We run game evenings and hire out equipment to clubs and holiday parks, and need a portable console on which two people play stored arcade games side by side.
It stands on a table, folds shut with its screen inside, and is carried between rooms by one person.

1. Controls: for each player, an eight-way ball-top stick and six action buttons; shared buttons for coin, pause and the two starts. Sticks at least 230 mm apart.
2. Feel: a stick switches at 1 to 4 N on the ball and centres itself. Buttons travel 2 to 4 mm and need less than 1 N.
3. Screen: wide format, at least 15 inches diagonal. It opens with one hand to at least 115 degrees, stays at any angle, and doesn't tip the console.
4. Closed size: at most 580 mm wide, 320 mm deep and 90 mm high, with feet and carrying grip. Preparing it for closing may take a minute, without tools. Nothing may touch the screen when shut.
5. Carrying: at most 7 kg. The grip takes twice the console's weight, and the console stays shut while carried.
6. Rough play: 150 N of forearms on the control surface, 70 N sideways on a ball, 100 N on an action button.
7. Power: at least 3.5 hours on its battery. It also plays and charges from our 12 V, 3 A adapters, which have 5.5 x 2.1 mm plugs.
8. Connections: two USB-A devices, an external HDMI screen and a microSD card.
9. Surroundings: dry rooms, 10 to 30 °C.
10. Service: sticks, buttons and battery can be replaced with hand tools, without taking the screen off.
11. Volume: 2,000 a year.

**Design reasoning**

**What the closed height does to the sticks**

The hard conflict is a 90 mm closed height against ball-top sticks. The base needs 36 mm: the stick mechanism reaches 31 mm below its pivot and ends 2 mm above the tray floor. With 8 mm feet, a 12 mm gap and a 22 mm lid, the closed console is 78 mm high. The gap leaves 10 mm over the control surface. Even at the 90 mm limit it would be 22 mm, less than a 35 mm ball alone.

So the stick parts just above the deck. The top and its ball unscrew by hand in eight turns, leaving a stub 7.5 mm above the overlay. The closed bezel clears the stub by 2.5 mm and the button caps by 3 mm.

**Main choices**

| Question | Taken | Rejected, and why |
|---|---|---|
| Stick when shut | Unscrewed top | Fixed stick: its ball reaches 67.5 mm above the bezel's closed position, so about 146 mm closed |
| Lid back | 1.5 mm aluminium | 1 mm steel: 0.5 kg more, which the hinges can't hold |
| Holding the lid | Three friction hinges | Folding stay: holds only at set angles |
| Deck support | 1.2 mm steel on five pillars | 2 mm steel shell: about 1.1 kg more, or 7.3 kg in all |
| Button fixing | Snap arms | Ring nuts: sixteen to tighten between closely spaced buttons |

**Two stations on one deck**

The sticks are 264 mm apart. The first player's last button is 140.5 mm from his stick, which leaves 123.5 mm to the second stick. A 513 x 260 mm case holds this layout and also a stock 17.3 inch panel of 398 x 233 mm.

Five pillars stand between the controls, each above its own foot, so forearm load near them goes to the table without bending the tray floor. A 2 mm acrylic overlay hides the fastener heads in the deck.

**A lid that stays put without lifting the base**

The lid weighs 1.95 kg, with its centre about 130 mm from the hinge pin: 1.95 x 9.81 x 0.13 = 2.5 N m. Three hinges of 1.0 N m give 3.0 N m, or 1.2 times that. A usual spread of 20% could leave 2.4 N m, too little, so each hinge must be guaranteed to keep 0.85 N m, or be a stronger one. With a steel back, 2.45 kg would need 3.1 N m.

Opening from shut takes (3.0 + 2.5) / 0.265 = 21 N at the front edge. About the rear feet that is 21 x 0.25 = 5.2 N m, against 61 x 0.12 = 7.3 N m from the console's weight, so the base stays down.

At the 130 degree stop the base holds with 4.25 x 9.81 x 0.12 = 5.0 N m, and the lid takes 1.95 x 9.81 x 0.11 = 2.1 N m of it.

On the corner feet alone, with no hand on the deck, a rearward push of (5.0 - 2.1) / 0.106 = 27 N on a ball, 106 mm above the table, would lift the front. So two props swing out from under the tray and stand 100 mm behind the rear feet, which holds (5.0 - 2.1 + 61 x 0.1) / 0.106 = 85 N. At 70 N they carry 45 N between them and give by an estimated 2.5 mm, so the front can rise about 6 mm before they hold it. For closing they fold in beneath the base.

**The stick below the deck**

An acetal pivot turns in a nylon socket. The stub's lower end carries an actuator among four microswitches. A spring seat tilts against the body's flat underside and squeezes one coil spring, which both centres the stick and holds the pivot in its socket. A cross pin stops the stub turning, so the top can be unscrewed.

- Spring rate: 79,300 x 1⁴ / (8 x 11³ x 3) = 2.5 N/mm, so 9.9 N as fitted.
- The switch closes at 5.6 degrees: 0.35 mm gap plus 1.2 mm travel, 15.9 mm below the pivot.
- Force there: (12 x 9.2 + 1 x 15.9) / 64 = 2.0 N at the ball, before friction.
- The gate stops the actuator at 8 degrees, before the plunger's 2.2 mm travel ends.

At the gate, 70 N on the ball gives 70 x 64 = 4,480 N mm at the pivot. The stub's section there, less its bores, has a modulus of 37 mm³: about 120 MPa, and at least twice that at the edge of the pin's hole. Drawn steel bears this once, at some 400 MPa; its fatigue has still to be worked out. If the hand-tight joint above gapes, the stud's 4.6 mm relief takes up to 70 x 52.5 / 9.6 = 380 MPa, so it needs a thicker neck or a spigot. The gate takes 4,480 / 25.6 = 175 N.

**Buttons that fit from above**

Each clear body drops through a standard 30 or 24 mm hole, and two barbed arms catch under the steel. The cap, once in, keeps the arms from bending back. It travels 3 mm on a bought 0.7 N switch. Its skirt stops on the body's floor, so a hard blow doesn't land on the switch.

**Power and carrying**

The panel takes 7 W and the processor module 4 W; with sound and losses I allow 13 W. A 7.4 V, 7.8 Ah pack holds 58 Wh: 4.4 hours, or about 4 to a safe cut-off. The adapter's 36 W leaves 23 W for charging and losses.

The handle swings out from the left wall. Twice the weight is 122 N, and bending in its 8 mm grip is (122 x 82 / 4) / 50 = 50 MPa, against some 200 for die-cast zinc. Hung this way, the hinge axis is nearly vertical, so the lid's weight hardly acts to open it.

Still, about 11 N at the lid's front edge would overcome the hinges. So a hook on the shell's front wall turns up over a catch on the lid; a finger turns it aside before the same hand lifts the lid. At 100 N the hook's 3.8 mm neck takes about 120 MPa, half of what S235 bears. While the console hangs from its handle, the hook's own weight keeps it on the catch.

**Pieces and processes at 2,000 a year**

| Pieces | Material | Process | What it asks of the shape |
|---|---|---|---|
| Shell; tray, bezel | S235, 1.2 mm; DC01, 1 mm | Laser, brake, clinch, powder coat | Corner reliefs, wide holes between pans |
| Lid cover | Aluminium 5052, 1.5 mm | Same | Larger bend radius |
| Brackets, battery strap | Galvanised steel, 1 mm | Laser, brake | Clearance holes |
| Stick plate | DC01, 1.5 mm | Laser, tumble, zinc plate | Round corners |
| Latch hook | S235, 2 mm | Same | A slot wide enough to swing over the catch |
| Props | Aluminium 5052, 4 mm | Laser, tumble, anodise | Round ends |
| Overlay | Acrylic, 2 mm | Laser, tape on | Play round the buttons |
| Gasket, speaker seals; dust discs | Foam; ABS | Steel-rule die | Flat outlines |
| Button bodies, gate; caps | Polycarbonate; ABS | Injection mould | Draft, even walls |
| Stick body; pivot, seat, actuator | PA6; acetal | Injection mould | Draft, running play |
| Stub, top, handle posts | 11SMnPb30 | Turn, chrome | Thread reliefs |
| Handle | Zinc | Die-cast, chrome | One parting plane |
| Centring spring | Spring steel | Coil | Closed ends |
| Boards | FR4 | Etch, place, solder | Sockets at the edge |

Bought: panel, processor module, heat sink, battery, speakers, hinges, switches, balls, cable, feet, bumpers and fasteners.

**Building it from the deck down**

1. Clinch the nuts and standoffs, then coat the sheet parts, with caps over the posts of the latch and props: their washers have only 0.1 mm of play, which the coat would fill.
2. Fit the handle, latch hook, overlay, button bodies, switches and caps to the shell.
3. Build the sticks and screw them under the deck.
4. Build the lid with its hinges, plugging in the display cable and laying it into the lid's slotted grommet hole before the cover goes on. Screw the hinges to the shell and lay the cable into the shell's slot.
5. Fit props, speakers, battery and game board to the tray; connect the harness and the display cable, and screw the tray in.
6. Add the pillar feet, dust discs and stick tops.

**Check against the brief**

| Need | Verdict |
|---|---|
| 1 Controls | Met: sticks 264 mm apart |
| 2 Feel | Buttons met by their ratings: 3 mm, 0.7 N. Stick about 2 N before friction, and its return to centre, to be tested |
| 3 Screen | Met: 17.3 inches, 130 degrees. Opening with one hand is sure only once the latch hook's slot reaches lower. Staying at any angle is shown only at the hinges' rated torque: their least torque has to be settled, their spread and wear to be tested |
| 4 Closed size | Met with the tops off and the props folded in: 526 x 277 x 78 mm; the cable loop behind has the 43 mm to spare. The screen, 2.5 mm behind the bezel's face, clears the stubs by 5 mm. Preparing takes no tools; the minute has to be timed |
| 5 Carrying | Mass met: 6.2 kg. Grip bending met by calculation, but the grip is too narrow; the handle's legs and pivot pins, posts, side wall and staying shut when knocked to be tested. Staying shut against a steady pull met by calculation: the latch hook takes 100 N |
| 6 Rough play | Stub met by calculation for a single push, not yet for fatigue; the top's stud to be strengthened; the stick's screwed joint, deck, gate, socket and button to be tested. 70 N rearward on a ball met by calculation with the props out: they hold 85 N; their give to be tested |
| 7 Power | About 4 hours, to be tested at the real consumption. Two USB devices at 2.5 W each would cut that to about 3, a miss that needs a larger pack or a limit on their current. Playing and charging from the adapter is missed as it stands: the rear wall has the plug's opening, but the socket, and a circuit that shares the 36 W between play and the two-cell pack, have still to be worked out |
| 8 Connections | Missed as it stands: openings for all four are in the rear wall, but the board's sockets have still to be chosen, placed behind them and wired to the processor module |
| 9 Surroundings | Cooling at 30 °C to be tested |
| 10 Service | Met: the tray comes off with 14 screws, none in a hinge |
| 11 Volume | The processes suit 2,000 a year, or 24,000 action buttons; suppliers' capacity to be confirmed |

**Trade-offs and open points**

- The lid won't shut with the tops on, and the case has no place to store them.
- The latch doesn't catch by itself: whoever shuts the lid has to turn the hook up. Its hold against knocks has to be tested.
- The hook's lower lip passes the catch with only 0.2 mm to spare. Where the lid sits lower than drawn, it has to be raised slightly while the hook turns. One hand can't be relied on for both, so the slot must reach lower.
- The props have to be swung out by hand. If they are forgotten, 27 N rearward on a ball lifts the front. This stays open: the lid should bring them out, unless the buyer agrees to rely on the players.
- The stub's thread has only a 1 mm wall at its spanner flats.
- Nothing seals the sticks against spilled drinks; I have yet to ask the buyer whether they need it.
- The handle's 74 mm between legs is too narrow for an average man's four fingers, about 85 mm: it has to be widened.
- The lid can twist when moved by one corner; I estimate 2 mm, to be tested.
- The lid's hinge screws flex the wall and cover ear together to close a small gap.

The game board in the model below has neither its sockets nor the charging circuit yet. I won't release it for manufacture until both are in.

design.py (build123d, millimetres) builds the pieces and their assembly, and ends with product, the parts list, where each made piece names the folder of its shop programs. Its other words: bodies: what moves as one, the first standing still; joins: how the copies of a body hold; joints: a tree, each at 0 in the pose drawn; after: joints that move first; holds_by: the pair that keeps a setting, or hand, or load; stops: copies that meet at the end of a range; followers: pushed along until they touch; springs: their two ends; cables: drawn only; order: each copy with the way it comes from, and how far; show: about six seconds of the product at work; comes_out: pulls right out; in_place: wound, tied or threaded where it sits; carries: the load of its use; yearly: how many are made in a year; spec: the ratings, loads, sizes and flows of such a product; turn: leaves its place by turning. Part 1 of 2:

FILE: design.py
"""Folding two-player arcade console."""
from math import cos, radians, tan

from build123d import *


# Case
WIDTH, DEPTH, BASE_H = 513, 260, 36
LID_H, SHELL_T, SHEET, BEND_R, RELIEF, SEAM, FIT = 22, 1.2, 1, 1, 2.5, 0.2, 0.45
TRAY_W, TRAY_D = WIDTH - 2 * (SHELL_T + FIT), DEPTH - 2 * (SHELL_T + FIT)
COVER_W, COVER_D = WIDTH - 2 * (SHEET + FIT), DEPTH - 2 * (SHEET + FIT)
FOOT_D, FOOT_H, FOOT_SEAT, FOOT_PITCH, FOOT_Y = 15, 8, 2.2, (470, 230), 5
PROP_X, PROP_Y, PROP_REACH, PROP_W, PROP_T, PROP_POST, PROP_FOOT_D = 212, 70, 150, 20, 4, 6, 12  # swing out 100 behind the rear feet
DECK = FOOT_H + BASE_H
OVERLAY_W, OVERLAY_D, OVERLAY_T, OVERLAY_Y = 510, 220, 2, 15
PANEL = DECK + OVERLAY_T
CASE_SCREW_X, CASE_SCREW_Z, SIDE_SCREW_Y, SIDE_SCREW_Z = 220.5, FOOT_H + 8, -65, DECK - 9
NUT_EDGE, EAR_W, EAR_X, NOTCH_D = 7, 16, 32, 13  # least metal from a clinch nut's centre to an edge; ears; notches in a flange
TRAY_H, PORT_WALL_W, PORT_WALL_H = CASE_SCREW_Z + NUT_EDGE - FOOT_H, 280, 21
VENT_W, VENT_L, VENT_PITCH, GRILLE_W, GRILLE_SLOTS = 3, 40, 6, 4, (22, 30, 33, 30, 22)
M3_CLEAR, TAPPING_CLEAR, TAPPING_PILOT = 3.4, 3.2, 2.35
M3_FLOAT, M4_FLOAT = 4, 5.2  # wide holes where one bent pan is screwed to another
CLINCH = {3: (4.2, 6.3, 1.5), 4: (5.4, 7.9, 2)}  # clinch nut by its thread: shank, body, height
STANDOFF_D, PILLAR_POST, PILLAR_FLATS, PILLAR_THREAD = 4.2, 10, 5.5, 6  # M3 clinch standoffs and hexagon pillars
PILLAR_L = BASE_H - SHEET - PILLAR_POST
PAN_HEAD, BUTTON_HEAD = {2.9: (5.5, 2.4), 3: (5.6, 2.4), 4: (8, 3.1)}, {3: (5.7, 1.65), 4: (7.6, 2.2)}  # diameter, height
DRAFT, WALL, ROOT_R, EDGE = 0.6, 1.5, 0.4, 0.3  # of mouldings; the chamfer of turned pieces

# Lid
OPEN, OPEN_MOST = 120, 130  # the stop
WINDOW_W, WINDOW_H = 394, 221
SCREEN_W, SCREEN_H, SCREEN_T = 398, 233, 5.5  # standard 17.3 inch panel
SCREEN_POST, SCREEN_POST_BORE, SCREEN_PLAY, SCREEN_SOCKET_Y = 8, 4, 0.3, 104
BRACKET_W, BRACKET_H, BRACKET_EAR = 14, 5.5, 12
SCREEN_PITCH = (437, 210)
GASKET_W, GASKET_T = 5, 2.4  # soft foam, squeezed to 1.5 at 5 kPa
GASKET_INSIDE = (WINDOW_W + 1, WINDOW_H + 1, 1)
GASKET_OUTSIDE = (GASKET_INSIDE[0] + 2 * GASKET_W, GASKET_INSIDE[1] + 2 * GASKET_W, 3)
BUMPER_D, BUMPER_H, BUMPER_SEAT, BUMPER_INSET = 18, 12, 6, 9.5
COVER_T, COVER_R, COVER_RELIEF, COVER_H = 1.5, 1.5, 3.4, 8
EDGE_SCREW_Y = 95  # on the short sides, where they close the lid's box against twisting
LID_SCREW_TOP_X, LID_SCREW_LOW_X, LID_SCREW_Z = 207.5, 25.5, 12
HINGE_X, HINGE_L, KNUCKLE_L, BARREL_D, HINGE_RISE = (-232, 0, 232), 39, 19.5, 9.5, 4.5
LEAF_L, LEAF_T, HINGE_PIN, HINGE_REACH, HINGE_PITCH = 22, 3.5, 5, 16.5, 25
HINGE_Y, HINGE_Z = DEPTH / 2 + BARREL_D / 2, DECK + HINGE_RISE
CABLE_D, CABLE_LID_X = 4.5, 200
CABLE_LID_Z, CABLE_BASE_X, CABLE_BASE_Z, CABLE_R, GROMMET_HOLE, TIE_INSET = 11.5, 170, DECK - 14, 25, 8, 5.2
LATCH_Z, CATCH_Z, LATCH_W, LATCH_T, LATCH_SLOT, LATCH_POST = DECK - 12, 7, 14, 2, 6.4, 4  # a hook on the shell, its catch on the bezel
LATCH_REACH = DECK + BUMPER_H + CATCH_Z - LATCH_Z

# Handle
HANDLE_Y, HANDLE_Z, HANDLE_OUT, HANDLE_SPAN, HANDLE_REACH, HANDLE_LEAN = 33, DECK - 16, 7, 82, 21, 4
GRIP_D, LEG_D, ELBOW_R, EYE_D, EYE_W = 8, 5, 9, 7, 7
TRUNNION_D, TRUNNION_L, WAVE_GAP = 3.8, 7, 0.7
POST_D, POST_L, POST_FLATS, POST_BORE, POST_COLLAR, POST_R = 9, 11, 7, 4, 2, 1
POST_THREAD, POST_STUD, WASHER_T, HANDLE_SCREW_PITCH = 5, 10, 1, 116
SPIGOT_D, SPIGOT_L, SPIGOT_HOLE = 6, 1, 6.3  # locates each post in the wall, and so sets the wave washers' gap
PITCH, RELIEF_W = {3: 0.5, 5: 0.8, 6: 1}, 1.5  # coarse threads, and the groove that they run out in
POST_PITCH = HANDLE_SPAN + EYE_W + 2 * WAVE_GAP + POST_FLATS

# Control layout
STICK_X, STICK_Y, STATION_PITCH = -195, 12, 264
ACTION_COLUMNS, ACTION_ROW_PITCH = ((68.5, -9.5), (103, 3), (140.5, 3)), 36  # the front row, from the stick
MENU_X, MENU_Y = (182, 217.5), 95
STICKS = [(STICK_X + k * STATION_PITCH, STICK_Y) for k in range(2)]
ACTIONS = [(x + dx, y + dy + row * ACTION_ROW_PITCH) for x, y in STICKS for row in range(2) for dx, dy in ACTION_COLUMNS]
MENUS = [(side * x, MENU_Y) for side in (-1, 1) for x in MENU_X]
PILLARS = [(0, -30), *[(x + dx, y + dy) for x, y in STICKS for dx, dy in ((43, 8), (122, 21))]]  # carry the deck, each on a foot

# Buttons: heights from the overlay's face
LARGE, SMALL = (33.5, 30, 25.5), (28, 24, 20)  # rim, standard arcade panel hole, cap
RIM_H, CAP_H, CAP_DOME = 3.5, 7, 0.8
STROKE, CUP_DEPTH, CAP_PLAY = 3, 12, 0.6
ARM_W, ARM_T, ARM_WINDOW, BARB, BARB_LEDGE, BARB_ROOM = 4, 1.2, 8, 0.7, 0.4, 1.4
GRIP_PLAY, BARB_RAMP = 0.1, 0.4  # coat and tape add 0.2: each barb's ramp pulls the rim down, and its square ledge bears a pull
HOOK_W, HOOK_H, HOOK_OUT, SLIT_W, SLIT_L = 4, 3, 0.8, 1.5, 8  # the cap's two hook legs
SKIRT_Z = STROKE - CUP_DEPTH
KEY_L, KEY_W, KEY_ABOVE, KEY_BELOW, KEY_BARB, KEY_TAB, KEY_TAB_PITCH = 11, 9, 4, 8, 0.5, 6, 6
STEM_D, SOCKET_Z, STEM_TIP, STEM_PRESS, RIB_D = 4, -4, 0, 0.08, 1  # a light push fit, since the hooks hold the cap
STEM_SET = 0.5  # pressing the cap to the floor sets the stem so far down: the hooks end the return, and the switch closes after 1
FLAG_L = 11  # insulated 2.8 flag receptacles, whose leads leave sideways; they end 6 over the floor

# Sticks: heights from the pivot's centre
PIVOT_Z, TILT = DECK - 2, 8
BALL_D, BALL_Z, BALL_FLAT, SHAFT_D, SEAM_Z, STUB_FLATS, STUB_FLATS_L = 35, 64, 16.5, 9, 11.5, 8, 5.5
DISC_D, DISC_HOLE, DISC_T = 34, 12, 1  # the hole clears the stub at full tilt
STICK_HOLE, STICK_THREAD, TOP_STUD, BALL_STUD, STUB_TAP, STUB_DRILL, STUB_SINK = 25, 6, 8, 10, 9.5, 12, 6.4
PIN_D, PIN_L, PIN_SLOT, GUIDE_W, PIN_TURN = 2.5, 20, 2.9, 7, 1.4  # a cross pin in two slots lets the stub tilt but not turn
GUIDE_L = PIN_L + 3.6
STUB_D, STUB_SHOULDER, STUB_END, CLIP_Z, CLIP_GROOVE, CLIP_T = 7, -2, -31, -29, 5, 0.7
PIVOT_R, SOCKET_R, PIVOT_TOP, PIVOT_LOW, THROAT_D = 7, 7.1, 2, -4.8, 10.6
PLATE_W, PLATE_L, PLATE_T, PLATE_PITCH, PLATE_POST = 60, 95, 1.5, (40, 82), 4
BODY_W, BODY_T, HUB_D, HUB_TOP, BOSS_D, BODY_PITCH, CORNER_BOSS = 58, 2.5, 18.4, 1.5, 6, 50, 9
BODY_TOP = DECK - PLATE_POST - PLATE_T - PIVOT_Z
SEAT_Z, SEAT_D, SEAT_L, SLEEVE_D = BODY_TOP - BODY_T, 17, 9.2, 9.4
SPRING_D, SPRING_WIRE, SPRING_COILS, SPRING_FREE, SPRING_FITTED = 12, 1, 3, 14, 10
SPRING_Z = SEAT_Z - WALL - SPRING_FITTED
ACTUATOR_D, ACTUATOR_CUP, SWITCH_GAP = 16, 4.5, 0.35  # a plunger switches at 1.2 and is stopped at 2, on a diagonal at 1.8
MICRO_L, MICRO_H, MICRO_T, MICRO_FREE, MICRO_OFFSET, MICRO_TRAVEL = 27.8, 15.9, 10.3, 10.75, 6.3, 2.2  # V3 microswitch
MICRO_HOLE, MICRO_SCREW, MICRO_PEG = 3.1, (-11.1, 5.15), (11.1, -5.15)
MICRO_PINS, MICRO_PIN_HOLE = ((-9, -9.5), (15.5, -1.5), (15.5, 4.5)), 1.3  # common, normally open, normally closed
MICRO_Z, PCB_T = -21, 1.6
MICROS = [Rot(0, 0, 90 * k) * Pos(-MICRO_OFFSET, -ACTUATOR_D / 2 - SWITCH_GAP - MICRO_FREE) for k in range(4)]
STICK_PCB_W, STICK_PCB_TAB, STICK_PCB_HOLE, STICK_PLUG_Y = 64, (20, 12), 22, 34.5
GATE_W, GATE_T, GATE_BOSS = 48, 2, 2
GATE_Z = MICRO_Z - PCB_T - GATE_BOSS - GATE_T
GATE_OPENING = 2 * (-GATE_Z * tan(radians(TILT)) + SLEEVE_D / 2 / cos(radians(TILT)))

# Electronics in the tray
BOARD_W, BOARD_D, BOARD_POST = 190, 70, 6
BOARD_HOLES = [(-90, -29), (90, -29), (-90, 29), (90, 29), (20, -21.5)]  # the last between the plugs
BOARD_Y, BOARD_TOP = TRAY_D / 2 - SHEET - 0.5 - BOARD_D / 2, FOOT_H + BOARD_POST + PCB_T
MODULE_W, MODULE_T, MODULE_AT, CAN_W, CAN_H = 40, 1.2, (-22, -7), 36, 2
SINK_W, SINK_H, SINK_FLOOR, SINK_FINS = 35, 14, 2, 8
PORTS = {"USB 1": (-75, 3.7, 16, 9), "USB 2": (-54, 3.7, 16, 9), "Video": (-30, 3.4, 16.5, 7.5), "Card": (6, 0.9, 12.5, 2.2),
         "Charge lamp": (24, 2, 4, 4), "Settings": (38, 3.7, 5, 8), "Quieter": (50, 3.7, 5, 8), "Louder": (62, 3.7, 5, 8),
         "Supply": (78, 6.3, 10, 10)}  # x, height over the board, opening; USB-A, HDMI-A, microSD, 5.5 x 2.1 barrel
PLUGS = {"Buttons 1": (-89, -20, 90, 10), "Stick 1": (-74, -30, 0, 5), "Speakers": (-78, 4, 90, 4), "Stick 2": (7, -30, 0, 5),
         "Buttons 2": (25, -30, 0, 10), "Battery": (89, -19, 90, 3), "Switch": (89, -2, 90, 2)}  # first pin, turn, pins
DISPLAY_SOCKET = (10, -2.5)  # shielded 30-pin eDP socket, 0.5 pitch, like the panel's
PLUG_PITCH, PLUG_H, WIRE_D, WIRE_Z = 2.5, 10, 1.2, PANEL - CUP_DEPTH - KEY_BELOW - FLAG_L + 2.5
ROCKER_X, ROCKER_Z, ROCKER_CUT, ROCKER_TABS = 115, FOOT_H + 11.5, (19.2, 13), (0, 7)
SPEAKERS, SPEAKER_W, SPEAKER_PITCH, SPEAKER_POST, SPEAKER_FLANGE = [(-150, -85), (150, -85)], 40, 33, 4, 0.8
SEAL_D, SEAL_HOLE = 41, 35  # a ring of the gasket's foam, between each speaker's rim and the floor
BATTERY_L, BATTERY_W, BATTERY_H, BATTERY_Y = 112, 68, 19, -78
STRAP_W, STRAP_PITCH, STRAP_FOOT, STRAP_POST, STRAP_PLAY = 30, 132, 14, 4, 1
PAD_L, PAD_W, PAD_T, PAD_SQUEEZED = 90, 25, 3, 2  # foam between strap and battery

CUT = Mode.SUBTRACT
UP = (Align.CENTER, Align.CENTER, Align.MIN)
DOWN = (Align.CENTER, Align.CENTER, Align.MAX)
FLIP = Rot(180, 0, 0)
IN_SHELL, IN_TRAY, IN_COVER = (Pos(0, 0, -wall) * FLIP for wall in (SHELL_T, SHELL_T + FIT + SHEET, SHEET + FIT + COVER_T))


def grid(pitch, at=(0, 0)):
    """The points of a rectangular hole pattern."""
    return [(at[0] + p.position.X, at[1] + p.position.Y) for p in GridLocations(*pitch, 2, 2).locations]


def on_micros(*points):
    """Points of one microswitch, repeated for the four round the actuator."""
    return [(place * Pos(point)).position for place in MICROS for point in points]


def pin(plug, number):
    """A pin of one of the game board's plugs, in the console."""
    x, y, turn, _ = PLUGS[plug]
    return (Pos(x, BOARD_Y + y, BOARD_TOP) * Rot(0, 0, turn) * Pos(number * PLUG_PITCH, 0)).position


# Fastening places on the outside of each wall; z points out of the wall
FRONT, REAR, LEFT, RIGHT = Rot(90, 0, 0), Rot(-90, 0, 0), Rot(0, -90, 0), Rot(0, 90, 0)
CASE_SCREWS = [Pos(side * CASE_SCREW_X, end * DEPTH / 2, CASE_SCREW_Z) * wall for end, wall in ((-1, FRONT), (1, REAR)) for side in (-1, 1)]
CASE_SCREWS += [Pos(side * EAR_X, DEPTH / 2, SIDE_SCREW_Z) * REAR for side in (-1, 1)]  # beside the middle hinge
SIDE_SCREWS = [Pos(-WIDTH / 2, SIDE_SCREW_Y, SIDE_SCREW_Z) * LEFT,
               *[Pos(-WIDTH / 2, HANDLE_Y + side * HANDLE_SCREW_PITCH / 2, CASE_SCREW_Z) * LEFT for side in (-1, 1)]]  # below the handle
POSTS = [Pos(-WIDTH / 2, HANDLE_Y + side * POST_PITCH / 2, HANDLE_Z) * LEFT for side in (-1, 1)]
HINGE_HOLES = [x + side * HINGE_PITCH / 2 for x in HINGE_X for side in (-1, 1)]
BASE_HINGES = [Pos(x, DEPTH / 2, HINGE_Z - HINGE_REACH) * REAR for x in HINGE_HOLES]
TRAY_SCREWS = CASE_SCREWS + SIDE_SCREWS
BASE_GROMMET = Pos(CABLE_BASE_X, DEPTH / 2, CABLE_BASE_Z) * REAR
ROCKER = Pos(ROCKER_X, TRAY_D / 2, ROCKER_Z) * REAR
LID_HINGES = [Pos(x, DEPTH / 2, HINGE_RISE + HINGE_REACH - BUMPER_H) * REAR for x in HINGE_HOLES]
LID_SCREWS = [Pos(side * x, end * DEPTH / 2, LID_SCREW_Z) * wall
              for x, end, wall in ((LID_SCREW_TOP_X, -1, FRONT), (LID_SCREW_LOW_X, 1, REAR)) for side in (-1, 1)]
EDGE_SCREWS = [Pos(side * WIDTH / 2, end * EDGE_SCREW_Y, LID_SCREW_Z) * wall for side, wall in ((-1, LEFT), (1, RIGHT)) for end in (-1, 1)]
LID_GROMMET = Pos(CABLE_LID_X, DEPTH / 2, CABLE_LID_Z) * REAR
LATCH, CATCH = [Pos(0, -DEPTH / 2, z) * FRONT for z in (LATCH_Z, CATCH_Z)]
BUMPERS = [(side * (WIDTH / 2 - BUMPER_INSET), BUMPER_INSET - DEPTH / 2) for side in (-1, 1)]
CORNER_FEET = grid(FOOT_PITCH, (0, FOOT_Y))
PROPS = [(side * PROP_X, PROP_Y) for side in (-1, 1)]
STICK_POSTS = [p for at in STICKS for p in grid(PLATE_PITCH, at)]
BOARD_POSTS = [(x, BOARD_Y + y) for x, y in BOARD_HOLES]
SPEAKER_POSTS = [p for at in SPEAKERS for p in grid((SPEAKER_PITCH, SPEAKER_PITCH), at)]
STRAP_POSTS = [(side * STRAP_PITCH / 2, BATTERY_Y) for side in (-1, 1)]


def rod(d, start, end, draft=0, mode=Mode.ADD):
    """A round feature along z, of diameter d at start, that narrows toward end by the draft."""
    length = abs(end - start)
    with Locations(Pos(0, 0, start) * Rot(0 if end > start else 180, 0, 0)):
        if draft:
            Cone(d / 2, d / 2 - length * tan(radians(draft)), length, align=UP, mode=mode)
        else:
            Cylinder(d / 2, length, align=UP, mode=mode)


def stud(d, shoulder, tip):
    """A threaded end along z, with a relief at its shoulder and a chamfered tip."""
    way, lead = (1 if tip > shoulder else -1), 0.6 * PITCH[d]
    rod(d - 1.4 * PITCH[d], shoulder, tip)
    rod(d, shoulder + way * RELIEF_W, tip - way * lead)
    rod(d, tip - way * lead, tip, 45)


def blend(moulding):
    """Rounds the inside corners of a moulding."""
    fillet([edge for edge in moulding.part.edges() if edge.is_closed and edge.is_interior], ROOT_R)


def pierce(d, places):
    """Holes through a wall of sheet."""
    with Locations(*places):
        Cylinder(d / 2, 6 * SHEET, mode=CUT)


def cable_slot(place, way):
    """A grommet's hole, open to the wall's edge (way 1: downward), so that the cable is laid in with both its plugs on."""
    pierce(GROMMET_HOLE, [place])
    with Locations(place * Pos(0, way * BASE_H / 2)):
        Box(CABLE_D + 1, BASE_H, 6 * SHEET, mode=CUT)


def pan(width, depth, height, closed, sheet=SHEET, radius=BEND_R, relief=RELIEF):
    """A sheet with four walls folded up; at closed corners the long walls lap the short ones, and a bend relief stays open"""
    with BuildPart() as folded:
        Box(width, depth, height, align=UP)
        fillet(folded.edges().group_by(Axis.Z)[0], radius + sheet)
        with BuildPart(Plane.XY.offset(sheet), mode=CUT) as inside:
            Box(width - 2 * sheet, depth - 2 * sheet, height, align=UP)
            fillet(inside.edges().group_by(Axis.Z)[0], radius)
        with GridLocations(width, depth, 2, 2):
            Box(2 * relief, 2 * relief, relief if closed else height, align=UP, mode=CUT)
        with GridLocations(width, depth - 2 * sheet - SEAM, 2, 2):
            Box(2 * relief, SEAM, height, align=UP, mode=CUT)
    return folded.part


def make_shell():
    """The deck and its four walls."""
    with BuildPart() as shell:
        with Locations(Pos(0, 0, DECK) * FLIP):
            add(pan(WIDTH, DEPTH, BASE_H, closed=True, sheet=SHELL_T))
        for d, points in ((LARGE[1], ACTIONS), (SMALL[1], MENUS), (STICK_HOLE, STICKS), (STANDOFF_D, STICK_POSTS + PILLARS)):
            pierce(d, [Pos(x, y, DECK) for x, y in points])
        pierce(M4_FLOAT, TRAY_SCREWS)
        pierce(SPIGOT_HOLE, POSTS)
        pierce(CLINCH[4][0], BASE_HINGES)
        pierce(STANDOFF_D, [LATCH])
        cable_slot(BASE_GROMMET, 1)
        with BuildSketch(Plane.XZ.offset(-DEPTH / 2)):  # the ports' opening and the air outlet
            with Locations((0, FOOT_H)):
                RectangleRounded(PORT_WALL_W - 10, 2 * (PORT_WALL_H - SHEET), 2)
            with Locations((0, HINGE_Z - HINGE_REACH)):
                RectangleRounded(HINGE_PITCH + 2 * NUT_EDGE, 2 * NUT_EDGE, 2, mode=CUT)  # metal for the middle hinge's nuts
            with Locations((-WIDTH / 6, HINGE_Z - HINGE_REACH + 2), (WIDTH / 6, HINGE_Z - HINGE_REACH + 2)):
                with GridLocations(VENT_PITCH, 0, 15, 1):
                    Circle(VENT_W / 2 + 0.5)
        extrude(amount=SHELL_T, mode=CUT)
    return shell.part

def make_tray():
    """The floor, with vents, grilles and the port wall"""
    ear = SIDE_SCREW_Z + NUT_EDGE - FOOT_H - TRAY_H
    with BuildPart() as tray:
        with Locations((0, 0, FOOT_H)):
            add(pan(TRAY_W, TRAY_D, TRAY_H, closed=False))
        with Locations((0, (TRAY_D - SHEET) / 2, FOOT_H + TRAY_H)):
            Box(PORT_WALL_W, SHEET, PORT_WALL_H - TRAY_H, align=UP)
            with GridLocations(2 * EAR_X, 0, 2, 1):
                Box(EAR_W, SHEET, ear, align=UP)  # tie the wall at the middle hinge to the floor
        with Locations(((SHEET - TRAY_W) / 2, SIDE_SCREW_Y, FOOT_H + TRAY_H)):
            Box(SHEET, EAR_W, ear, align=UP)  # ties the left wall to the floor
        pierce(CLINCH[4][0], TRAY_SCREWS)
        pierce(NOTCH_D, POSTS + BASE_HINGES[2:4])  # clear of the shell's nuts
        pierce(M3_FLOAT, [Pos(x, y, FOOT_H) for x, y in PILLARS])
        with BuildSketch(Plane.XY.offset(FOOT_H)):
            with Locations(*CORNER_FEET, *PROPS, *BOARD_POSTS, *SPEAKER_POSTS, *STRAP_POSTS):
                Circle(STANDOFF_D / 2)
            with Locations((0, BOARD_Y - BOARD_D)):
                with GridLocations(VENT_PITCH, 0, 11, 1):
                    SlotOverall(VENT_L, VENT_W, rotation=90)
            for k, length in enumerate(GRILLE_SLOTS, -2):
                with Locations(*[(x + k * VENT_PITCH, y) for x, y in SPEAKERS]):
                    SlotOverall(length, GRILLE_W, rotation=90)
        extrude(amount=SHEET, mode=CUT)
        with BuildSketch(Plane.XZ.offset(-TRAY_D / 2)):
            for x, up, wide, high in PORTS.values():
                with Locations((x, BOARD_TOP + up)):
                    Circle(wide / 2) if wide == high else RectangleRounded(wide, high, 1)
            with Locations((ROCKER_X, ROCKER_Z)):
                Rectangle(*ROCKER_CUT)
        extrude(amount=SHEET, mode=CUT)
    return tray.part


def make_overlay():
    with BuildPart() as overlay:
        with BuildSketch():
            with Locations((0, OVERLAY_Y)):
                RectangleRounded(OVERLAY_W, OVERLAY_D, 3)
            for d, points in ((LARGE[1] + BARB_ROOM, ACTIONS), (SMALL[1] + BARB_ROOM, MENUS), (STICK_HOLE, STICKS)):
                with Locations(*points):
                    Circle(d / 2, mode=CUT)
        extrude(amount=OVERLAY_T)
    return overlay.part

def make_bezel():
    with BuildPart() as bezel:
        add(pan(WIDTH, DEPTH, LID_H, closed=True))
        with BuildSketch():
            RectangleRounded(WINDOW_W, WINDOW_H, 0.5)
            with Locations(*grid(SCREEN_PITCH), *BUMPERS):
                Circle(STANDOFF_D / 2)
        extrude(amount=SHEET, mode=CUT)
        pierce(M4_FLOAT, LID_SCREWS + LID_HINGES)
        pierce(M3_FLOAT, EDGE_SCREWS)
        pierce(STANDOFF_D, [CATCH])
        cable_slot(LID_GROMMET, -1)
    return bezel.part


def make_cover():
    """The lid's back, with an ear for each screw and each hinge"""
    with BuildPart() as cover:
        with Locations(Pos(0, 0, LID_H) * FLIP):
            add(pan(COVER_W, COVER_D, COVER_H, False, COVER_T, COVER_R, COVER_RELIEF))
        with Locations(*[place * IN_COVER for place in LID_SCREWS + LID_HINGES + EDGE_SCREWS]):
            Box(2 * NUT_EDGE, 2 * NUT_EDGE, COVER_T, align=DOWN)
        for d, places in ((CLINCH[4][0], LID_SCREWS + LID_HINGES), (CLINCH[3][0], EDGE_SCREWS), (NOTCH_D, [LID_GROMMET])):
            pierce(d, [place * IN_COVER for place in places])
    return cover.part


def make_screen_bracket():
    """Lies behind one short edge of the panel and locates it on three sides; the origin is that edge's middle"""
    outside, post = SCREEN_PLAY + SHEET, (SCREEN_PITCH[0] - SCREEN_W) / 2
    with BuildPart() as bracket:
        with Locations(Pos(outside - BRACKET_W, 0, SHEET) * FLIP):
            add(pan(2 * BRACKET_W, SCREEN_H + 2 * outside, BRACKET_H, closed=False))
        split(bisect_by=Plane.YZ.offset(outside - BRACKET_W))
        with GridLocations(0, SCREEN_PITCH[1], 1, 2):
            with Locations((outside, 0, SHEET)):
                Box(2 * RELIEF, 2 * BRACKET_EAR, BRACKET_H, align=DOWN, mode=CUT)
        with BuildSketch():
            with GridLocations(0, SCREEN_PITCH[1], 1, 2):
                with Locations((post, 0)):
                    SlotCenterPoint((-post / 2 - BRACKET_EAR / 8, 0), (0, 0), BRACKET_EAR)
                    Circle(M3_CLEAR / 2, mode=CUT)
        extrude(amount=SHEET)
    return bracket.part


def make_gasket():
    with BuildPart() as gasket:
        with BuildSketch():
            RectangleRounded(*GASKET_OUTSIDE)
            RectangleRounded(*GASKET_INSIDE, mode=CUT)
        extrude(amount=GASKET_T)
    return gasket.part


def make_screen():
    with BuildPart() as screen:
        with Locations((0, 0, SCREEN_POST)):
            Box(SCREEN_W, SCREEN_H, SCREEN_T, align=DOWN)
        with Locations((0, SCREEN_SOCKET_Y, SCREEN_POST)):
            Box(24, 6, 2, align=UP)  # eDP socket
    return screen.part


def hinge_leaf(way, knuckles, length):
    """A leaf that points up or down (way) from a pin along x."""
    with BuildPart() as leaf:
        with BuildSketch(Plane.XZ.offset(BARREL_D / 2)):
            with Locations((0, way * (LEAF_L + BARREL_D / 2 + SEAM) / 2)):
                RectangleRounded(HINGE_L, LEAF_L - BARREL_D / 2 - SEAM, 1)
            with Locations(*[(x, way * LEAF_L / 4) for x in knuckles]):
                Rectangle(length, LEAF_L / 2)
        extrude(amount=-LEAF_T)
        with Locations(*[Pos(x, 0) * LEFT for x in knuckles]):
            Cylinder(BARREL_D / 2, length)
        with Locations(*[Pos(side * HINGE_PITCH / 2, LEAF_T - BARREL_D / 2, way * HINGE_REACH) * REAR for side in (-1, 1)]):
            CounterSinkHole(2.15, 4.5, LEAF_T, 90)
    return leaf.part


def make_base_leaf():
    with BuildPart() as leaf:
        add(hinge_leaf(-1, [0], KNUCKLE_L))
        with Locations(LEFT):
            Cylinder(HINGE_PIN / 2, HINGE_L)
        with Locations(Rot(-OPEN_MOST, 0, 0) * Pos(0, 1.5 * LEAF_T - BARREL_D / 2)):
            Box(KNUCKLE_L, LEAF_T, BARREL_D - 1, align=UP)  # shoulder that stops the opening
    return leaf.part


def make_lid_leaf():
    length = (HINGE_L - KNUCKLE_L) / 2 - SEAM
    with BuildPart() as leaf:
        add(hinge_leaf(1, [side * (HINGE_L - length) / 2 for side in (-1, 1)], length))
        with Locations(LEFT):
            Cylinder(HINGE_PIN / 2 + 0.02, HINGE_L, mode=CUT)
    return leaf.part


def make_handle():
    """Grip along y, legs down to the pivot axis."""
    with BuildPart() as handle:
        with BuildLine() as bow:
            FilletPolyline((0, 0, HANDLE_REACH), (0, HANDLE_SPAN / 2, HANDLE_REACH), (0, HANDLE_SPAN / 2, HANDLE_REACH - ELBOW_R - 1), radius=ELBOW_R)
        with BuildSketch(bow.line ^ 0):
            Circle(GRIP_D / 2)
        sweep()
        with Locations((0, HANDLE_SPAN / 2)):
            Cone(LEG_D / 2, GRIP_D / 2, HANDLE_REACH - ELBOW_R - 1, align=UP)
            with Locations(REAR):
                Cylinder(EYE_D / 2, EYE_W)
                rod(TRUNNION_D, EYE_W / 2, EYE_W / 2 + TRUNNION_L)
        mirror(about=Plane.XZ)
    return handle.part


def make_handle_post():
    with BuildPart() as post:
        rod(POST_D, 0, POST_L)
        fillet(post.edges().sort_by(Axis.Z)[-1], POST_R)
        rod(SPIGOT_D, 0, -SPIGOT_L)
        stud(POST_THREAD, -SPIGOT_L, -POST_STUD)
        with Locations(*[(0, side * (POST_FLATS + POST_D) / 2, POST_COLLAR) for side in (-1, 1)]):
            Box(POST_D, POST_D, POST_L, align=UP, mode=CUT)
        with Locations(Pos(0, 0, HANDLE_OUT) * REAR):
            Cylinder(POST_BORE / 2, POST_D, mode=CUT)
    return post.part


def hook_windows(cap):
    """The room that a cap's hooks run in: from their ledges down through the body's floor"""
    with BuildPart() as windows:
        with BuildSketch(Plane.XY.offset(-CUP_DEPTH - WALL)):
            with GridLocations(0, cap + 2, 1, 2):
                Rectangle(HOOK_W + 1, 2 * (WALL + 1.5))
        extrude(amount=STROKE + WALL, taper=DRAFT)
    return windows.part


def hook_slits(cap):
    """The slits that free a cap's two legs from its skirt"""
    with BuildPart() as slits:
        with BuildSketch(Plane.XY.offset(SKIRT_Z - HOOK_H)):
            with GridLocations(HOOK_W + SLIT_W, cap - WALL, 2, 2):
                Rectangle(SLIT_W, 4 * WALL)
        extrude(amount=HOOK_H + SLIT_L, taper=DRAFT)
    return slits.part


def make_button_body(rim, hole, cap):
    catch, back, edge = -(OVERLAY_T + SHELL_T + GRIP_PLAY), cap / 2 + ARM_T, hole / 2
    ledge = catch - BARB_RAMP
    with BuildPart() as body:
        rod(rim, 0, RIM_H, DRAFT)
        fillet(body.edges().sort_by(Axis.Z)[-1], RIM_H - 0.6)
        rod(hole - 0.3, 0, -CUP_DEPTH - WALL, DRAFT)
        blend(body)
        Box(rim, ARM_WINDOW, CUP_DEPTH, align=DOWN, mode=CUT)
        with BuildSketch(Plane.XZ):  # two barbed arms, which the cap then keeps from bending back
            Polygon((cap / 2 - 1, catch), (cap / 2 - 1, -CUP_DEPTH), (back, -CUP_DEPTH), (back, catch - 3.4), (edge - 0.2, catch - 2.6),
                    (edge + BARB, ledge - 0.4), (edge + BARB, ledge), (edge + BARB - BARB_LEDGE, ledge), (edge, catch), align=None)
            mirror(about=Plane.YZ)
        extrude(amount=ARM_W / 2, both=True)
        rod(cap + CAP_PLAY, RIM_H, -CUP_DEPTH, DRAFT, CUT)
        add(hook_windows(cap), mode=CUT)
        with Locations((0, 0, -CUP_DEPTH)):
            Box(KEY_L + 0.2, KEY_W + 0.2, WALL, align=DOWN, mode=CUT)
    return body.part


def make_button_cap(rim, hole, cap):
    edge, barb, foot = CAP_H - CAP_DOME, cap / 2 + HOOK_OUT, SKIRT_Z - HOOK_H
    top = cap / 2 - (edge - SKIRT_Z) * tan(radians(DRAFT))
    with BuildPart() as plunger:
        with BuildSketch(Plane.XZ) as section:
            with BuildLine():
                Polyline((top, edge), (cap / 2, SKIRT_Z), (barb, SKIRT_Z), (barb, SKIRT_Z - 0.5), (cap / 2 - 0.2, foot),
                         (cap / 2 - WALL + HOOK_H * tan(radians(DRAFT)), foot), (top - WALL, edge - WALL), (0, edge - WALL), (0, CAP_H))
                TangentArc((0, CAP_H), (top, edge), tangent=(1, 0))
            make_face()
            fillet(section.vertices().sort_by_distance((top, edge))[0], 1)
        revolve(axis=Axis.Z)
        add(hook_slits(cap), mode=CUT)
        with Locations(*[(side * (cap + HOOK_W + SLIT_W) / 2, 0, SKIRT_Z) for side in (-1, 1)]):
            Box(cap, 2 * cap, HOOK_H, align=DOWN, mode=CUT)  # leaves the barb on the legs only
        rod(STEM_D + 2.5, edge - WALL, SOCKET_Z, 1)  # socket for the switch's stem
        blend(plunger)
        rod(STEM_D + 0.3, SOCKET_Z, edge - WALL, DRAFT, CUT)
        with PolarLocations((STEM_D - STEM_PRESS + RIB_D) / 2, 6):  # ribs with a lead-in
            rod(RIB_D, edge - WALL, SOCKET_Z + 1)
            rod(RIB_D, SOCKET_Z + 1, SOCKET_Z, 20)
    return plunger.part


def make_button_switch():
    with BuildPart() as case:
        with Locations((0, 0, -CUP_DEPTH - KEY_BELOW)):
            Box(KEY_L, KEY_W, KEY_BELOW + KEY_ABOVE, align=UP)
            with GridLocations(0, KEY_TAB_PITCH, 1, 2):
                Box(2.8, 0.5, KEY_TAB, align=DOWN)  # push-on tabs 2.8 x 0.5
        with Locations((0, 0, -CUP_DEPTH)):
            Box(KEY_L + 2, KEY_W, 1, align=UP)
        with BuildSketch(Plane.YZ):  # snap wedges
            with Locations((0, -CUP_DEPTH - WALL)):
                Polygon((-KEY_W / 2 - KEY_BARB, 0), (-KEY_W / 2, -4), (KEY_W / 2, -4), (KEY_W / 2 + KEY_BARB, 0), align=None)
        extrude(amount=2, both=True)
        rod(STEM_D + 1.2, KEY_ABOVE - CUP_DEPTH, -CUP_DEPTH - STROKE - 1.5, mode=CUT)
    return case.part


def make_button_stem():
    with BuildPart() as stem:
        rod(STEM_D + 1, -CUP_DEPTH - 1, SOCKET_Z)
        rod(STEM_D, SOCKET_Z, STEM_TIP)
    return stem.part


def make_ball():
    with BuildPart() as ball:
        Sphere(BALL_D / 2)
        split(bisect_by=Plane.XY.offset(-BALL_FLAT))
        rod(STICK_THREAD, -BALL_FLAT, BALL_STUD + 2 - BALL_FLAT, mode=CUT)
    return ball.part


def make_stick_top():
    with BuildPart() as top:
        rod(SHAFT_D, SEAM_Z, BALL_Z - BALL_FLAT)
        chamfer(top.edges().filter_by(GeomType.CIRCLE), EDGE)
        stud(STICK_THREAD, SEAM_Z, SEAM_Z - TOP_STUD)
        stud(STICK_THREAD, BALL_Z - BALL_FLAT, BALL_Z - BALL_FLAT + BALL_STUD)
    return top.part


def make_stick_stub():
    with BuildPart() as stub:
        rod(SHAFT_D, STUB_SHOULDER, SEAM_Z)
        rod(STUB_D, STUB_SHOULDER, STUB_END)
        ends = stub.edges().filter_by(GeomType.CIRCLE).sort_by(Axis.Z)
        chamfer([ends[0], ends[-1]], EDGE)
        rod(STUB_D, CLIP_Z, CLIP_Z - CLIP_T - 0.05, mode=CUT)  # groove for an E-clip DIN 6799 size 5
        rod(CLIP_GROOVE, CLIP_Z, CLIP_Z - CLIP_T - 0.05)
        rod(STICK_THREAD, SEAM_Z, SEAM_Z - STUB_TAP, mode=CUT)
        rod(STICK_THREAD - 1, SEAM_Z, SEAM_Z - STUB_DRILL, mode=CUT)
        rod(STUB_SINK, SEAM_Z, SEAM_Z - 1, 45, CUT)
        with Locations(LEFT):
            Cylinder(PIN_D / 2, SHAFT_D, mode=CUT)
        with Locations(*[(0, side * (STUB_FLATS + SHAFT_D) / 2, SEAM_Z) for side in (-1, 1)]):
            Box(SHAFT_D, SHAFT_D, STUB_FLATS_L, align=DOWN, mode=CUT)  # flats for an 8 mm spanner
    return stub.part


def make_cross_pin():
    """Along z, about its middle; the slot faces the load."""
    with BuildPart() as cross_pin:
        Cylinder(PIN_D / 2, PIN_L)
        chamfer(cross_pin.edges().filter_by(GeomType.CIRCLE), 0.25)
        Cylinder(PIN_D / 2 - 0.5, PIN_L, mode=CUT)
        with Locations((0, -PIN_D / 2)):
            Box(0.3, PIN_D, PIN_L, mode=CUT)
    return cross_pin.part


def make_ring(d, hole, thickness):
    """A dust disc, a speaker's seal or a washer."""
    with BuildPart() as ring:
        rod(d, 0, thickness)
        rod(hole, 0, thickness, mode=CUT)
    return ring.part


def make_dust_disc():
    return make_ring(DISC_D, DISC_HOLE, DISC_T)


def make_speaker_seal():
    return make_ring(SEAL_D, SEAL_HOLE, GASKET_T)


def make_pivot():
    with BuildPart() as pivot:
        Sphere(PIVOT_R)
        rod(3 * PIVOT_R, PIVOT_LOW, PIVOT_TOP, mode=Mode.INTERSECT)
        rod(SHAFT_D + 0.25, PIVOT_TOP, STUB_SHOULDER, DRAFT, CUT)
        rod(STUB_D + 0.2, STUB_SHOULDER, PIVOT_LOW, mode=CUT)
        with BuildSketch(Plane.XY.offset(-PIN_SLOT / 2)):  # the cross pin drops in from above
            Rectangle(PIN_L, PIN_SLOT)
        extrude(amount=PIVOT_R, taper=-DRAFT, mode=CUT)
    return pivot.part


def make_spring_seat():
    with BuildPart() as seat:
        rod(SEAT_D, 0, -WALL)
        rod(SLEEVE_D, -WALL, -SEAT_L, DRAFT)  # stops a pull on the ball before the spring is solid
        blend(seat)
        rod(STUB_D + 0.45, 0, -SEAT_L, DRAFT, CUT)
    return seat.part


def make_spring():
    with BuildPart() as spring:
        rod(SPRING_D, 0, SPRING_FITTED)
        rod(SPRING_D - 2 * SPRING_WIRE, 0, SPRING_FITTED, mode=CUT)
    return spring.part


def make_actuator():
    floor, lip = SPRING_Z - WALL, SPRING_Z + ACTUATOR_CUP
    with BuildPart() as actuator:
        rod(ACTUATOR_D, lip, floor, DRAFT)
        rod(SLEEVE_D + 2 * (floor - GATE_Z) * tan(radians(DRAFT)), floor, CLIP_Z, DRAFT)
        rod(ACTUATOR_D - 2 * WALL, lip, SPRING_Z, DRAFT, CUT)
        blend(actuator)
        rod(STUB_D + 0.5, SPRING_Z, CLIP_Z, DRAFT, CUT)
    return actuator.part

def make_stick_body():
    switch_top = MICRO_Z + MICRO_T
    with BuildPart() as body:
        with BuildSketch(Plane.XY.offset(BODY_TOP)):
            RectangleRounded(BODY_W, BODY_W, 4)
        extrude(amount=-BODY_T, taper=DRAFT)
        rod(HUB_D, BODY_TOP, HUB_TOP, DRAFT)
        with Locations(*on_micros(MICRO_SCREW)):
            rod(BOSS_D, SEAT_Z, switch_top, DRAFT)
            rod(TAPPING_PILOT, switch_top, BODY_TOP, DRAFT, CUT)
        with GridLocations(BODY_PITCH, BODY_PITCH, 2, 2):
            rod(BOSS_D, SEAT_Z, BODY_TOP - CORNER_BOSS, DRAFT)
            rod(TAPPING_PILOT, BODY_TOP, BODY_TOP - CORNER_BOSS, DRAFT, CUT)
        with Locations(*on_micros(MICRO_PEG)):  # a peg keeps each switch from turning
            rod(MICRO_HOLE + 1, SEAT_Z, switch_top, DRAFT)
            blend(body)
            rod(MICRO_HOLE - 0.15, switch_top, switch_top - 4, DRAFT)
        with BuildSketch(Plane.XY.offset(BODY_TOP)):  # two closed guides for the cross pin's ends
            RectangleRounded(GUIDE_L, GUIDE_W, 2.5)
        extrude(amount=HUB_TOP - BODY_TOP, taper=DRAFT)
        with BuildSketch(Plane.XY.offset(BODY_TOP)):
            RectangleRounded(PIN_L + 0.6, PIN_SLOT, ROOT_R)
        extrude(amount=HUB_TOP - BODY_TOP, taper=-DRAFT, mode=CUT)
        Sphere(SOCKET_R, arc_size2=0, align=DOWN, mode=CUT)
        rod(2 * SOCKET_R, 0, HUB_TOP, -DRAFT, CUT)  # a wall above the socket takes the side thrust
        rod(THROAT_D, 0, SEAT_Z, mode=CUT)
    return body.part


def make_stick_plate():
    with BuildPart() as plate:
        with BuildSketch():
            RectangleRounded(PLATE_W, PLATE_L, 4)
            SlotOverall(GUIDE_L + 0.6, HUB_D + 0.6, mode=CUT)
            with Locations(*grid(PLATE_PITCH), *on_micros(MICRO_SCREW)):
                Circle(M3_CLEAR / 2, mode=CUT)
            with GridLocations(BODY_PITCH, BODY_PITCH, 2, 2):
                Circle(TAPPING_CLEAR / 2, mode=CUT)
        extrude(amount=PLATE_T)
    return plate.part


def make_gate():
    with BuildPart() as gate:
        with BuildSketch():
            RectangleRounded(GATE_W, GATE_W, 6)
        extrude(amount=GATE_T)
        with BuildSketch():
            RectangleRounded(GATE_OPENING, GATE_OPENING, SLEEVE_D / 2 - 1)
        extrude(amount=GATE_T, taper=TILT - DRAFT, mode=CUT)  # the tilted actuator lies along its whole wall
        with Locations(*on_micros(MICRO_SCREW)):
            rod(BOSS_D, GATE_T, GATE_T + GATE_BOSS, DRAFT)
            blend(gate)
            rod(TAPPING_CLEAR, GATE_T + GATE_BOSS, 0, DRAFT, CUT)
    return gate.part


def make_stick_board():
    with BuildPart() as board:
        with BuildSketch() as outline:
            Rectangle(STICK_PCB_W, STICK_PCB_W)
            with Locations((0, STICK_PCB_W / 2)):
                Rectangle(*STICK_PCB_TAB, align=(Align.CENTER, Align.MIN))
            fillet(outline.vertices(), 1.5)
            Circle(STICK_PCB_HOLE / 2, mode=CUT)
            with Locations(*on_micros(MICRO_SCREW)):
                Circle(TAPPING_CLEAR / 2, mode=CUT)
            with Locations(*on_micros(*MICRO_PINS)):
                Circle(MICRO_PIN_HOLE / 2, mode=CUT)
        extrude(amount=PCB_T)
    return board.part


def make_microswitch():
    with BuildPart() as case:
        with BuildSketch():
            RectangleRounded(MICRO_L, MICRO_H, 1)
            with Locations(MICRO_SCREW, MICRO_PEG):
                Circle(MICRO_HOLE / 2, mode=CUT)
        extrude(amount=MICRO_T)
        with Locations(Pos(MICRO_OFFSET, MICRO_H / 2, MICRO_T / 2) * FRONT):
            rod(3.4, 0, 6, mode=CUT)
        with Locations(*MICRO_PINS):  # terminals, bent down into the board
            rod(1, 2, -PCB_T - 1)
            with Locations((0, 0, 2)):
                Box(3.6, 3.6, 0.5, align=UP)
    return case.part


def make_microswitch_plunger():
    with BuildPart() as plunger:
        with Locations(Pos(MICRO_OFFSET, MICRO_FREE, MICRO_T / 2) * FRONT):
            rod(3.2, 0, 6)
        fillet(plunger.edges().group_by(Axis.Y)[-1], 1)
    return plunger.part


def make_game_board():
    with BuildPart() as board:
        with BuildSketch():
            RectangleRounded(BOARD_W, BOARD_D, 2)
            with Locations(*BOARD_HOLES):
                Circle(TAPPING_CLEAR / 2, mode=CUT)
        extrude(amount=PCB_T)
    return board.part

def make_processor_module():
    with BuildPart() as module:
        Box(MODULE_W, MODULE_W, MODULE_T, align=UP)
        Box(CAN_W, CAN_W, MODULE_T + CAN_H, align=UP)
    return module.part


def make_heat_sink():
    with BuildPart() as sink:
        Box(SINK_W, SINK_W, SINK_FLOOR, align=UP)
        with GridLocations((SINK_W - 1) / (SINK_FINS - 1), 0, SINK_FINS, 1):
            Box(1, SINK_W, SINK_H, align=UP)
    return sink.part


def make_battery():
    with BuildPart() as pack:
        Box(BATTERY_L, BATTERY_W, BATTERY_H, align=UP)
        fillet(pack.edges().filter_by(Axis.Y), BATTERY_H / 2 - 1)
    return pack.part


def make_pad():
    with BuildPart() as pad:
        Box(PAD_L, PAD_W, PAD_T, align=DOWN)
    return pad.part


def make_strap():
    foot, top, leg = STRAP_POST - SHEET, BATTERY_H + PAD_SQUEEZED, BATTERY_L / 2 + STRAP_PLAY
    with BuildPart() as strap:
        with BuildSketch(Plane.XZ) as section:
            Polygon((0, top), (leg, top), (leg, foot), (leg + SHEET + STRAP_FOOT, foot), (leg + SHEET + STRAP_FOOT, foot + SHEET),
                    (leg + SHEET, foot + SHEET), (leg + SHEET, top + SHEET), (0, top + SHEET), align=None)
            for x, z, r in ((leg, top, BEND_R), (leg + SHEET, foot + SHEET, BEND_R),
                            (leg, foot, BEND_R + SHEET), (leg + SHEET, top + SHEET, BEND_R + SHEET)):
                fillet(section.vertices().sort_by_distance((x, z))[0], r)
            mirror(about=Plane.YZ)
        extrude(amount=STRAP_W / 2, both=True)
        pierce(M3_CLEAR, [Pos(x, 0, foot) for x, _ in STRAP_POSTS])
    return strap.part


def make_speaker():
    """The flange's front lies on z = 0."""
    with BuildPart() as speaker:
        with BuildSketch():
            RectangleRounded(SPEAKER_W, SPEAKER_W, 3.5)
            with GridLocations(SPEAKER_PITCH, SPEAKER_PITCH, 2, 2):
                Circle(TAPPING_CLEAR / 2, mode=CUT)
        extrude(amount=-SPEAKER_FLANGE)
        rod(36, -SPEAKER_FLANGE, -9, 10)  # basket
        rod(30, -9, -19)  # magnet
        rod(38, 0, 1.5)  # rim
        rod(35, 1.5, -5, 60, CUT)  # cone
        with Locations((-3, -14, -8), (3, -14, -8)):
            Box(2.4, 12, 0.5)  # solder tags
    return speaker.part


def make_rocker_housing():
    long, wide = ROCKER_CUT
    with BuildPart() as housing:
        Box(21, 15, 2, align=UP)
        Box(long - 0.3, wide - 0.3, 12.5, align=DOWN)
        with BuildSketch(Plane.XZ):  # snap wedges
            Polygon((long / 2 - 0.2, -0.8), (long / 2 - 0.2, -8), (long / 2 + 0.55, -2.9), align=None)
            mirror(about=Plane.YZ)
        extrude(amount=2.8, both=True)
        with Locations((0, 0, -4.6)):
            Box(long - 2.3, wide - 1.7, 10, align=UP, mode=CUT)
        with Locations(Pos(0, 0, 1) * FRONT):
            Cylinder(0.65, wide - 0.8, mode=CUT)
        with Locations(*[(x, 0, -12.5) for x in ROCKER_TABS]):
            Box(0.8, 4.8, 7.5, align=DOWN)
    return housing.part


def make_rocker():
    r = ROCKER_CUT[0] / 2 - 1.3
    with BuildPart() as rocker:
        with BuildSketch(Plane.XZ):
            Circle(r)
            Polygon((0, 1.3), (-r, 2.8), (-r, -2), (r, -2), (r, 2.8), align=None, mode=Mode.INTERSECT)
        extrude(amount=ROCKER_CUT[1] / 2 - 1, both=True)
        with Locations(FRONT):
            Cylinder(0.6, ROCKER_CUT[1] - 0.9)
    return rocker.part


def make_foot(d, height, seat):
    with BuildPart() as foot:
        rod(d, 0, -height, 7)
        fillet(foot.edges().sort_by(Axis.Z)[0], 0.08 * height + 0.3)
        rod(3.3, 0, -seat, mode=CUT)
        rod(6.8, -seat, -height, mode=CUT)
    return foot.part


def make_latch_hook():
    """Turned up, as when it holds the lid; the origin is its pivot."""
    with BuildPart() as hook:
        with BuildSketch():
            with Locations((0, LATCH_REACH / 2)):
                SlotOverall(LATCH_REACH + LATCH_W, LATCH_W, rotation=90)
            with Locations((LATCH_W - LATCH_SLOT / 2, LATCH_REACH)):
                SlotOverall(2 * LATCH_W, LATCH_SLOT, mode=CUT)
            Circle(STANDOFF_D / 2 + 0.1, mode=CUT)
        extrude(amount=LATCH_T)
    return hook.part


def make_prop():
    """Swung out; the origin is its pivot."""
    with BuildPart() as prop:
        with BuildSketch():
            with Locations((0, PROP_REACH / 2)):
                SlotOverall(PROP_REACH + PROP_W, PROP_W, rotation=90)
            Circle(STANDOFF_D / 2 + 0.1, mode=CUT)
        extrude(amount=PROP_T)
    return prop.part


def make_prop_foot():
    with BuildPart() as foot:
        rod(PROP_FOOT_D, 0, PROP_T - FOOT_H, 7)
    return foot.part


def make_grommet():
    with BuildPart() as grommet:
        rod(GROMMET_HOLE + 4, 0, 1.8)
        rod(GROMMET_HOLE + 4, -SHEET, -SHEET - 1.8)
        fillet(grommet.edges().filter_by(GeomType.CIRCLE), 0.7)
        rod(GROMMET_HOLE, 0, -SHEET)
        rod(5, 1.8, -SHEET - 1.8, mode=CUT)
    return grommet.part


def make_pan_screw(d, length):
    head, high = PAN_HEAD[d]
    with BuildPart() as screw:
        rod(head, 0, high)
        fillet(screw.edges().sort_by(Axis.Z)[-1], 0.55 * high)
        with Locations((0, 0, high)):
            Box(d, d / 4, high / 2, align=DOWN, mode=CUT)
            Box(d / 4, d, high / 2, align=DOWN, mode=CUT)
        rod(d, 0, -length)
    return screw.part


def make_socket_screw(d, length, countersunk):
    """With a countersunk or a button head."""
    head, top = (2.24 * d, 0) if countersunk else BUTTON_HEAD[d]
    with BuildPart() as screw:
        rod(head, 0, (d - head) / 2, 45) if countersunk else rod(head, 0, top, 35)
        rod(d, 0, -length)
        with BuildSketch(Plane.XY.offset(top)):
            RegularPolygon((d + 1) / 4, 6, major_radius=False)
        extrude(amount=-0.4 * d, mode=CUT)
    return screw.part


def make_clinch_nut(d):
    shank, body, high = CLINCH[d]
    with BuildPart() as nut:
        rod(body, 0, high)
        rod(shank, 0, -0.9)
        rod(d, -0.9, high, mode=CUT)
    return nut.part


def make_standoff(length, bore=None):
    """M3, without the hexagon head that is pressed flush into the sheet"""
    with BuildPart() as standoff:
        rod(STANDOFF_D, 0, length)
        rod(3, length, length - (bore or length), mode=CUT)
    return standoff.part


def make_pillar():
    with BuildPart() as pillar:
        with BuildSketch():
            RegularPolygon(PILLAR_FLATS / 2, 6, major_radius=False, rotation=90)
        extrude(amount=PILLAR_L)
        rod(3, 0, -PILLAR_THREAD)
        rod(3, PILLAR_L, PILLAR_L - PILLAR_THREAD, mode=CUT)
    return pillar.part


def make_cable_tie():
    with BuildPart() as tie:
        Cylinder(CABLE_D / 2 + 1, 2.5)
        with Locations((CABLE_D / 2, 0)):
            Box(3.6, 5, 4.7, align=(Align.MIN, Align.CENTER, Align.CENTER))
        Cylinder(CABLE_D / 2, 5, mode=CUT)
    return tie.part


def make_lock_nut():
    with BuildPart() as nut:
        with BuildSketch():
            RegularPolygon(4, 6, major_radius=False)
        extrude(amount=4.7)
        rod(7.5, 4.7, 6.2, 20)
        rod(POST_THREAD, 0, 6.2, mode=CUT)
    return nut.part


def make_wave_washer():
    return make_ring(9, 4.3, 0.5)


def make_clip():
    with BuildPart() as clip:
        with BuildSketch():
            Circle(5.5)
            Circle(CLIP_GROOVE / 2, mode=CUT)
            Rectangle(6, 4.1, align=(Align.MIN, Align.CENTER), mode=CUT)
        extrude(amount=CLIP_T)
    return clip.part


SWING = Rot(-OPEN, 0, 0)
LID = Pos(0, HINGE_Y, HINGE_Z) * SWING * Pos(0, -HINGE_Y, BUMPER_H - HINGE_RISE)
HANDLE = Pos(-WIDTH / 2 - HANDLE_OUT, HANDLE_Y, HANDLE_Z) * Rot(0, HANDLE_LEAN, 0)
PIVOTS = [Pos(x, y, PIVOT_Z) for x, y in STICKS]
SWITCHES = [stick * Pos(0, 0, MICRO_Z) * place for stick in PIVOTS for place in MICROS]
BUTTONS = [Pos(x, y, PANEL) * Rot(0, 0, 90) for x, y in ACTIONS + MENUS]

if __name__ == "__main__":
    def copies(piece, places, offset=Pos()):
        return [(place if isinstance(place, Location) else Pos(place)) * offset * piece for place in places]

    def in_lid(places):
        return [LID * (place if isinstance(place, Location) else Pos(place)) for place in places]

    def in_sticks(points):
        return [pivot * Pos(point) for pivot in PIVOTS for point in points]

    def lift(z):
        return Pos(0, 0, z)

    hinges = [(x, HINGE_Y, HINGE_Z) for x in HINGE_X]
    large, small = BUTTONS[:len(ACTIONS)], BUTTONS[len(ACTIONS):]
    assembly = Compound(children=[
        Location() * make_shell(),  # Shell-1
        Location() * make_tray(),  # Tray-1
        lift(DECK) * make_overlay(),  # Overlay-1
        *copies(make_pan_screw(4, 6), CASE_SCREWS),  # Case screw
        *copies(make_pan_screw(4, 6), SIDE_SCREWS),  # Side screw
        *copies(make_clinch_nut(4), TRAY_SCREWS, IN_TRAY),  # Tray nut
        *copies(make_foot(FOOT_D, FOOT_H, FOOT_SEAT), CORNER_FEET + PILLARS, lift(FOOT_H)),  # Foot
        *copies(make_pan_screw(3, 8), CORNER_FEET + PILLARS, lift(FOOT_H - FOOT_SEAT) * FLIP),  # Foot screw
        *copies(make_prop(), PROPS, lift(FOOT_H - PROP_T)),  # Prop
        *copies(make_prop_foot(), PROPS, Pos(0, PROP_REACH, FOOT_H - PROP_T)),  # Prop foot
        *copies(make_standoff(PROP_POST), PROPS, lift(FOOT_H + SHEET) * FLIP),  # Prop standoff
        *copies(make_wave_washer(), PROPS, lift(FOOT_H - PROP_T) * FLIP),  # Prop washer
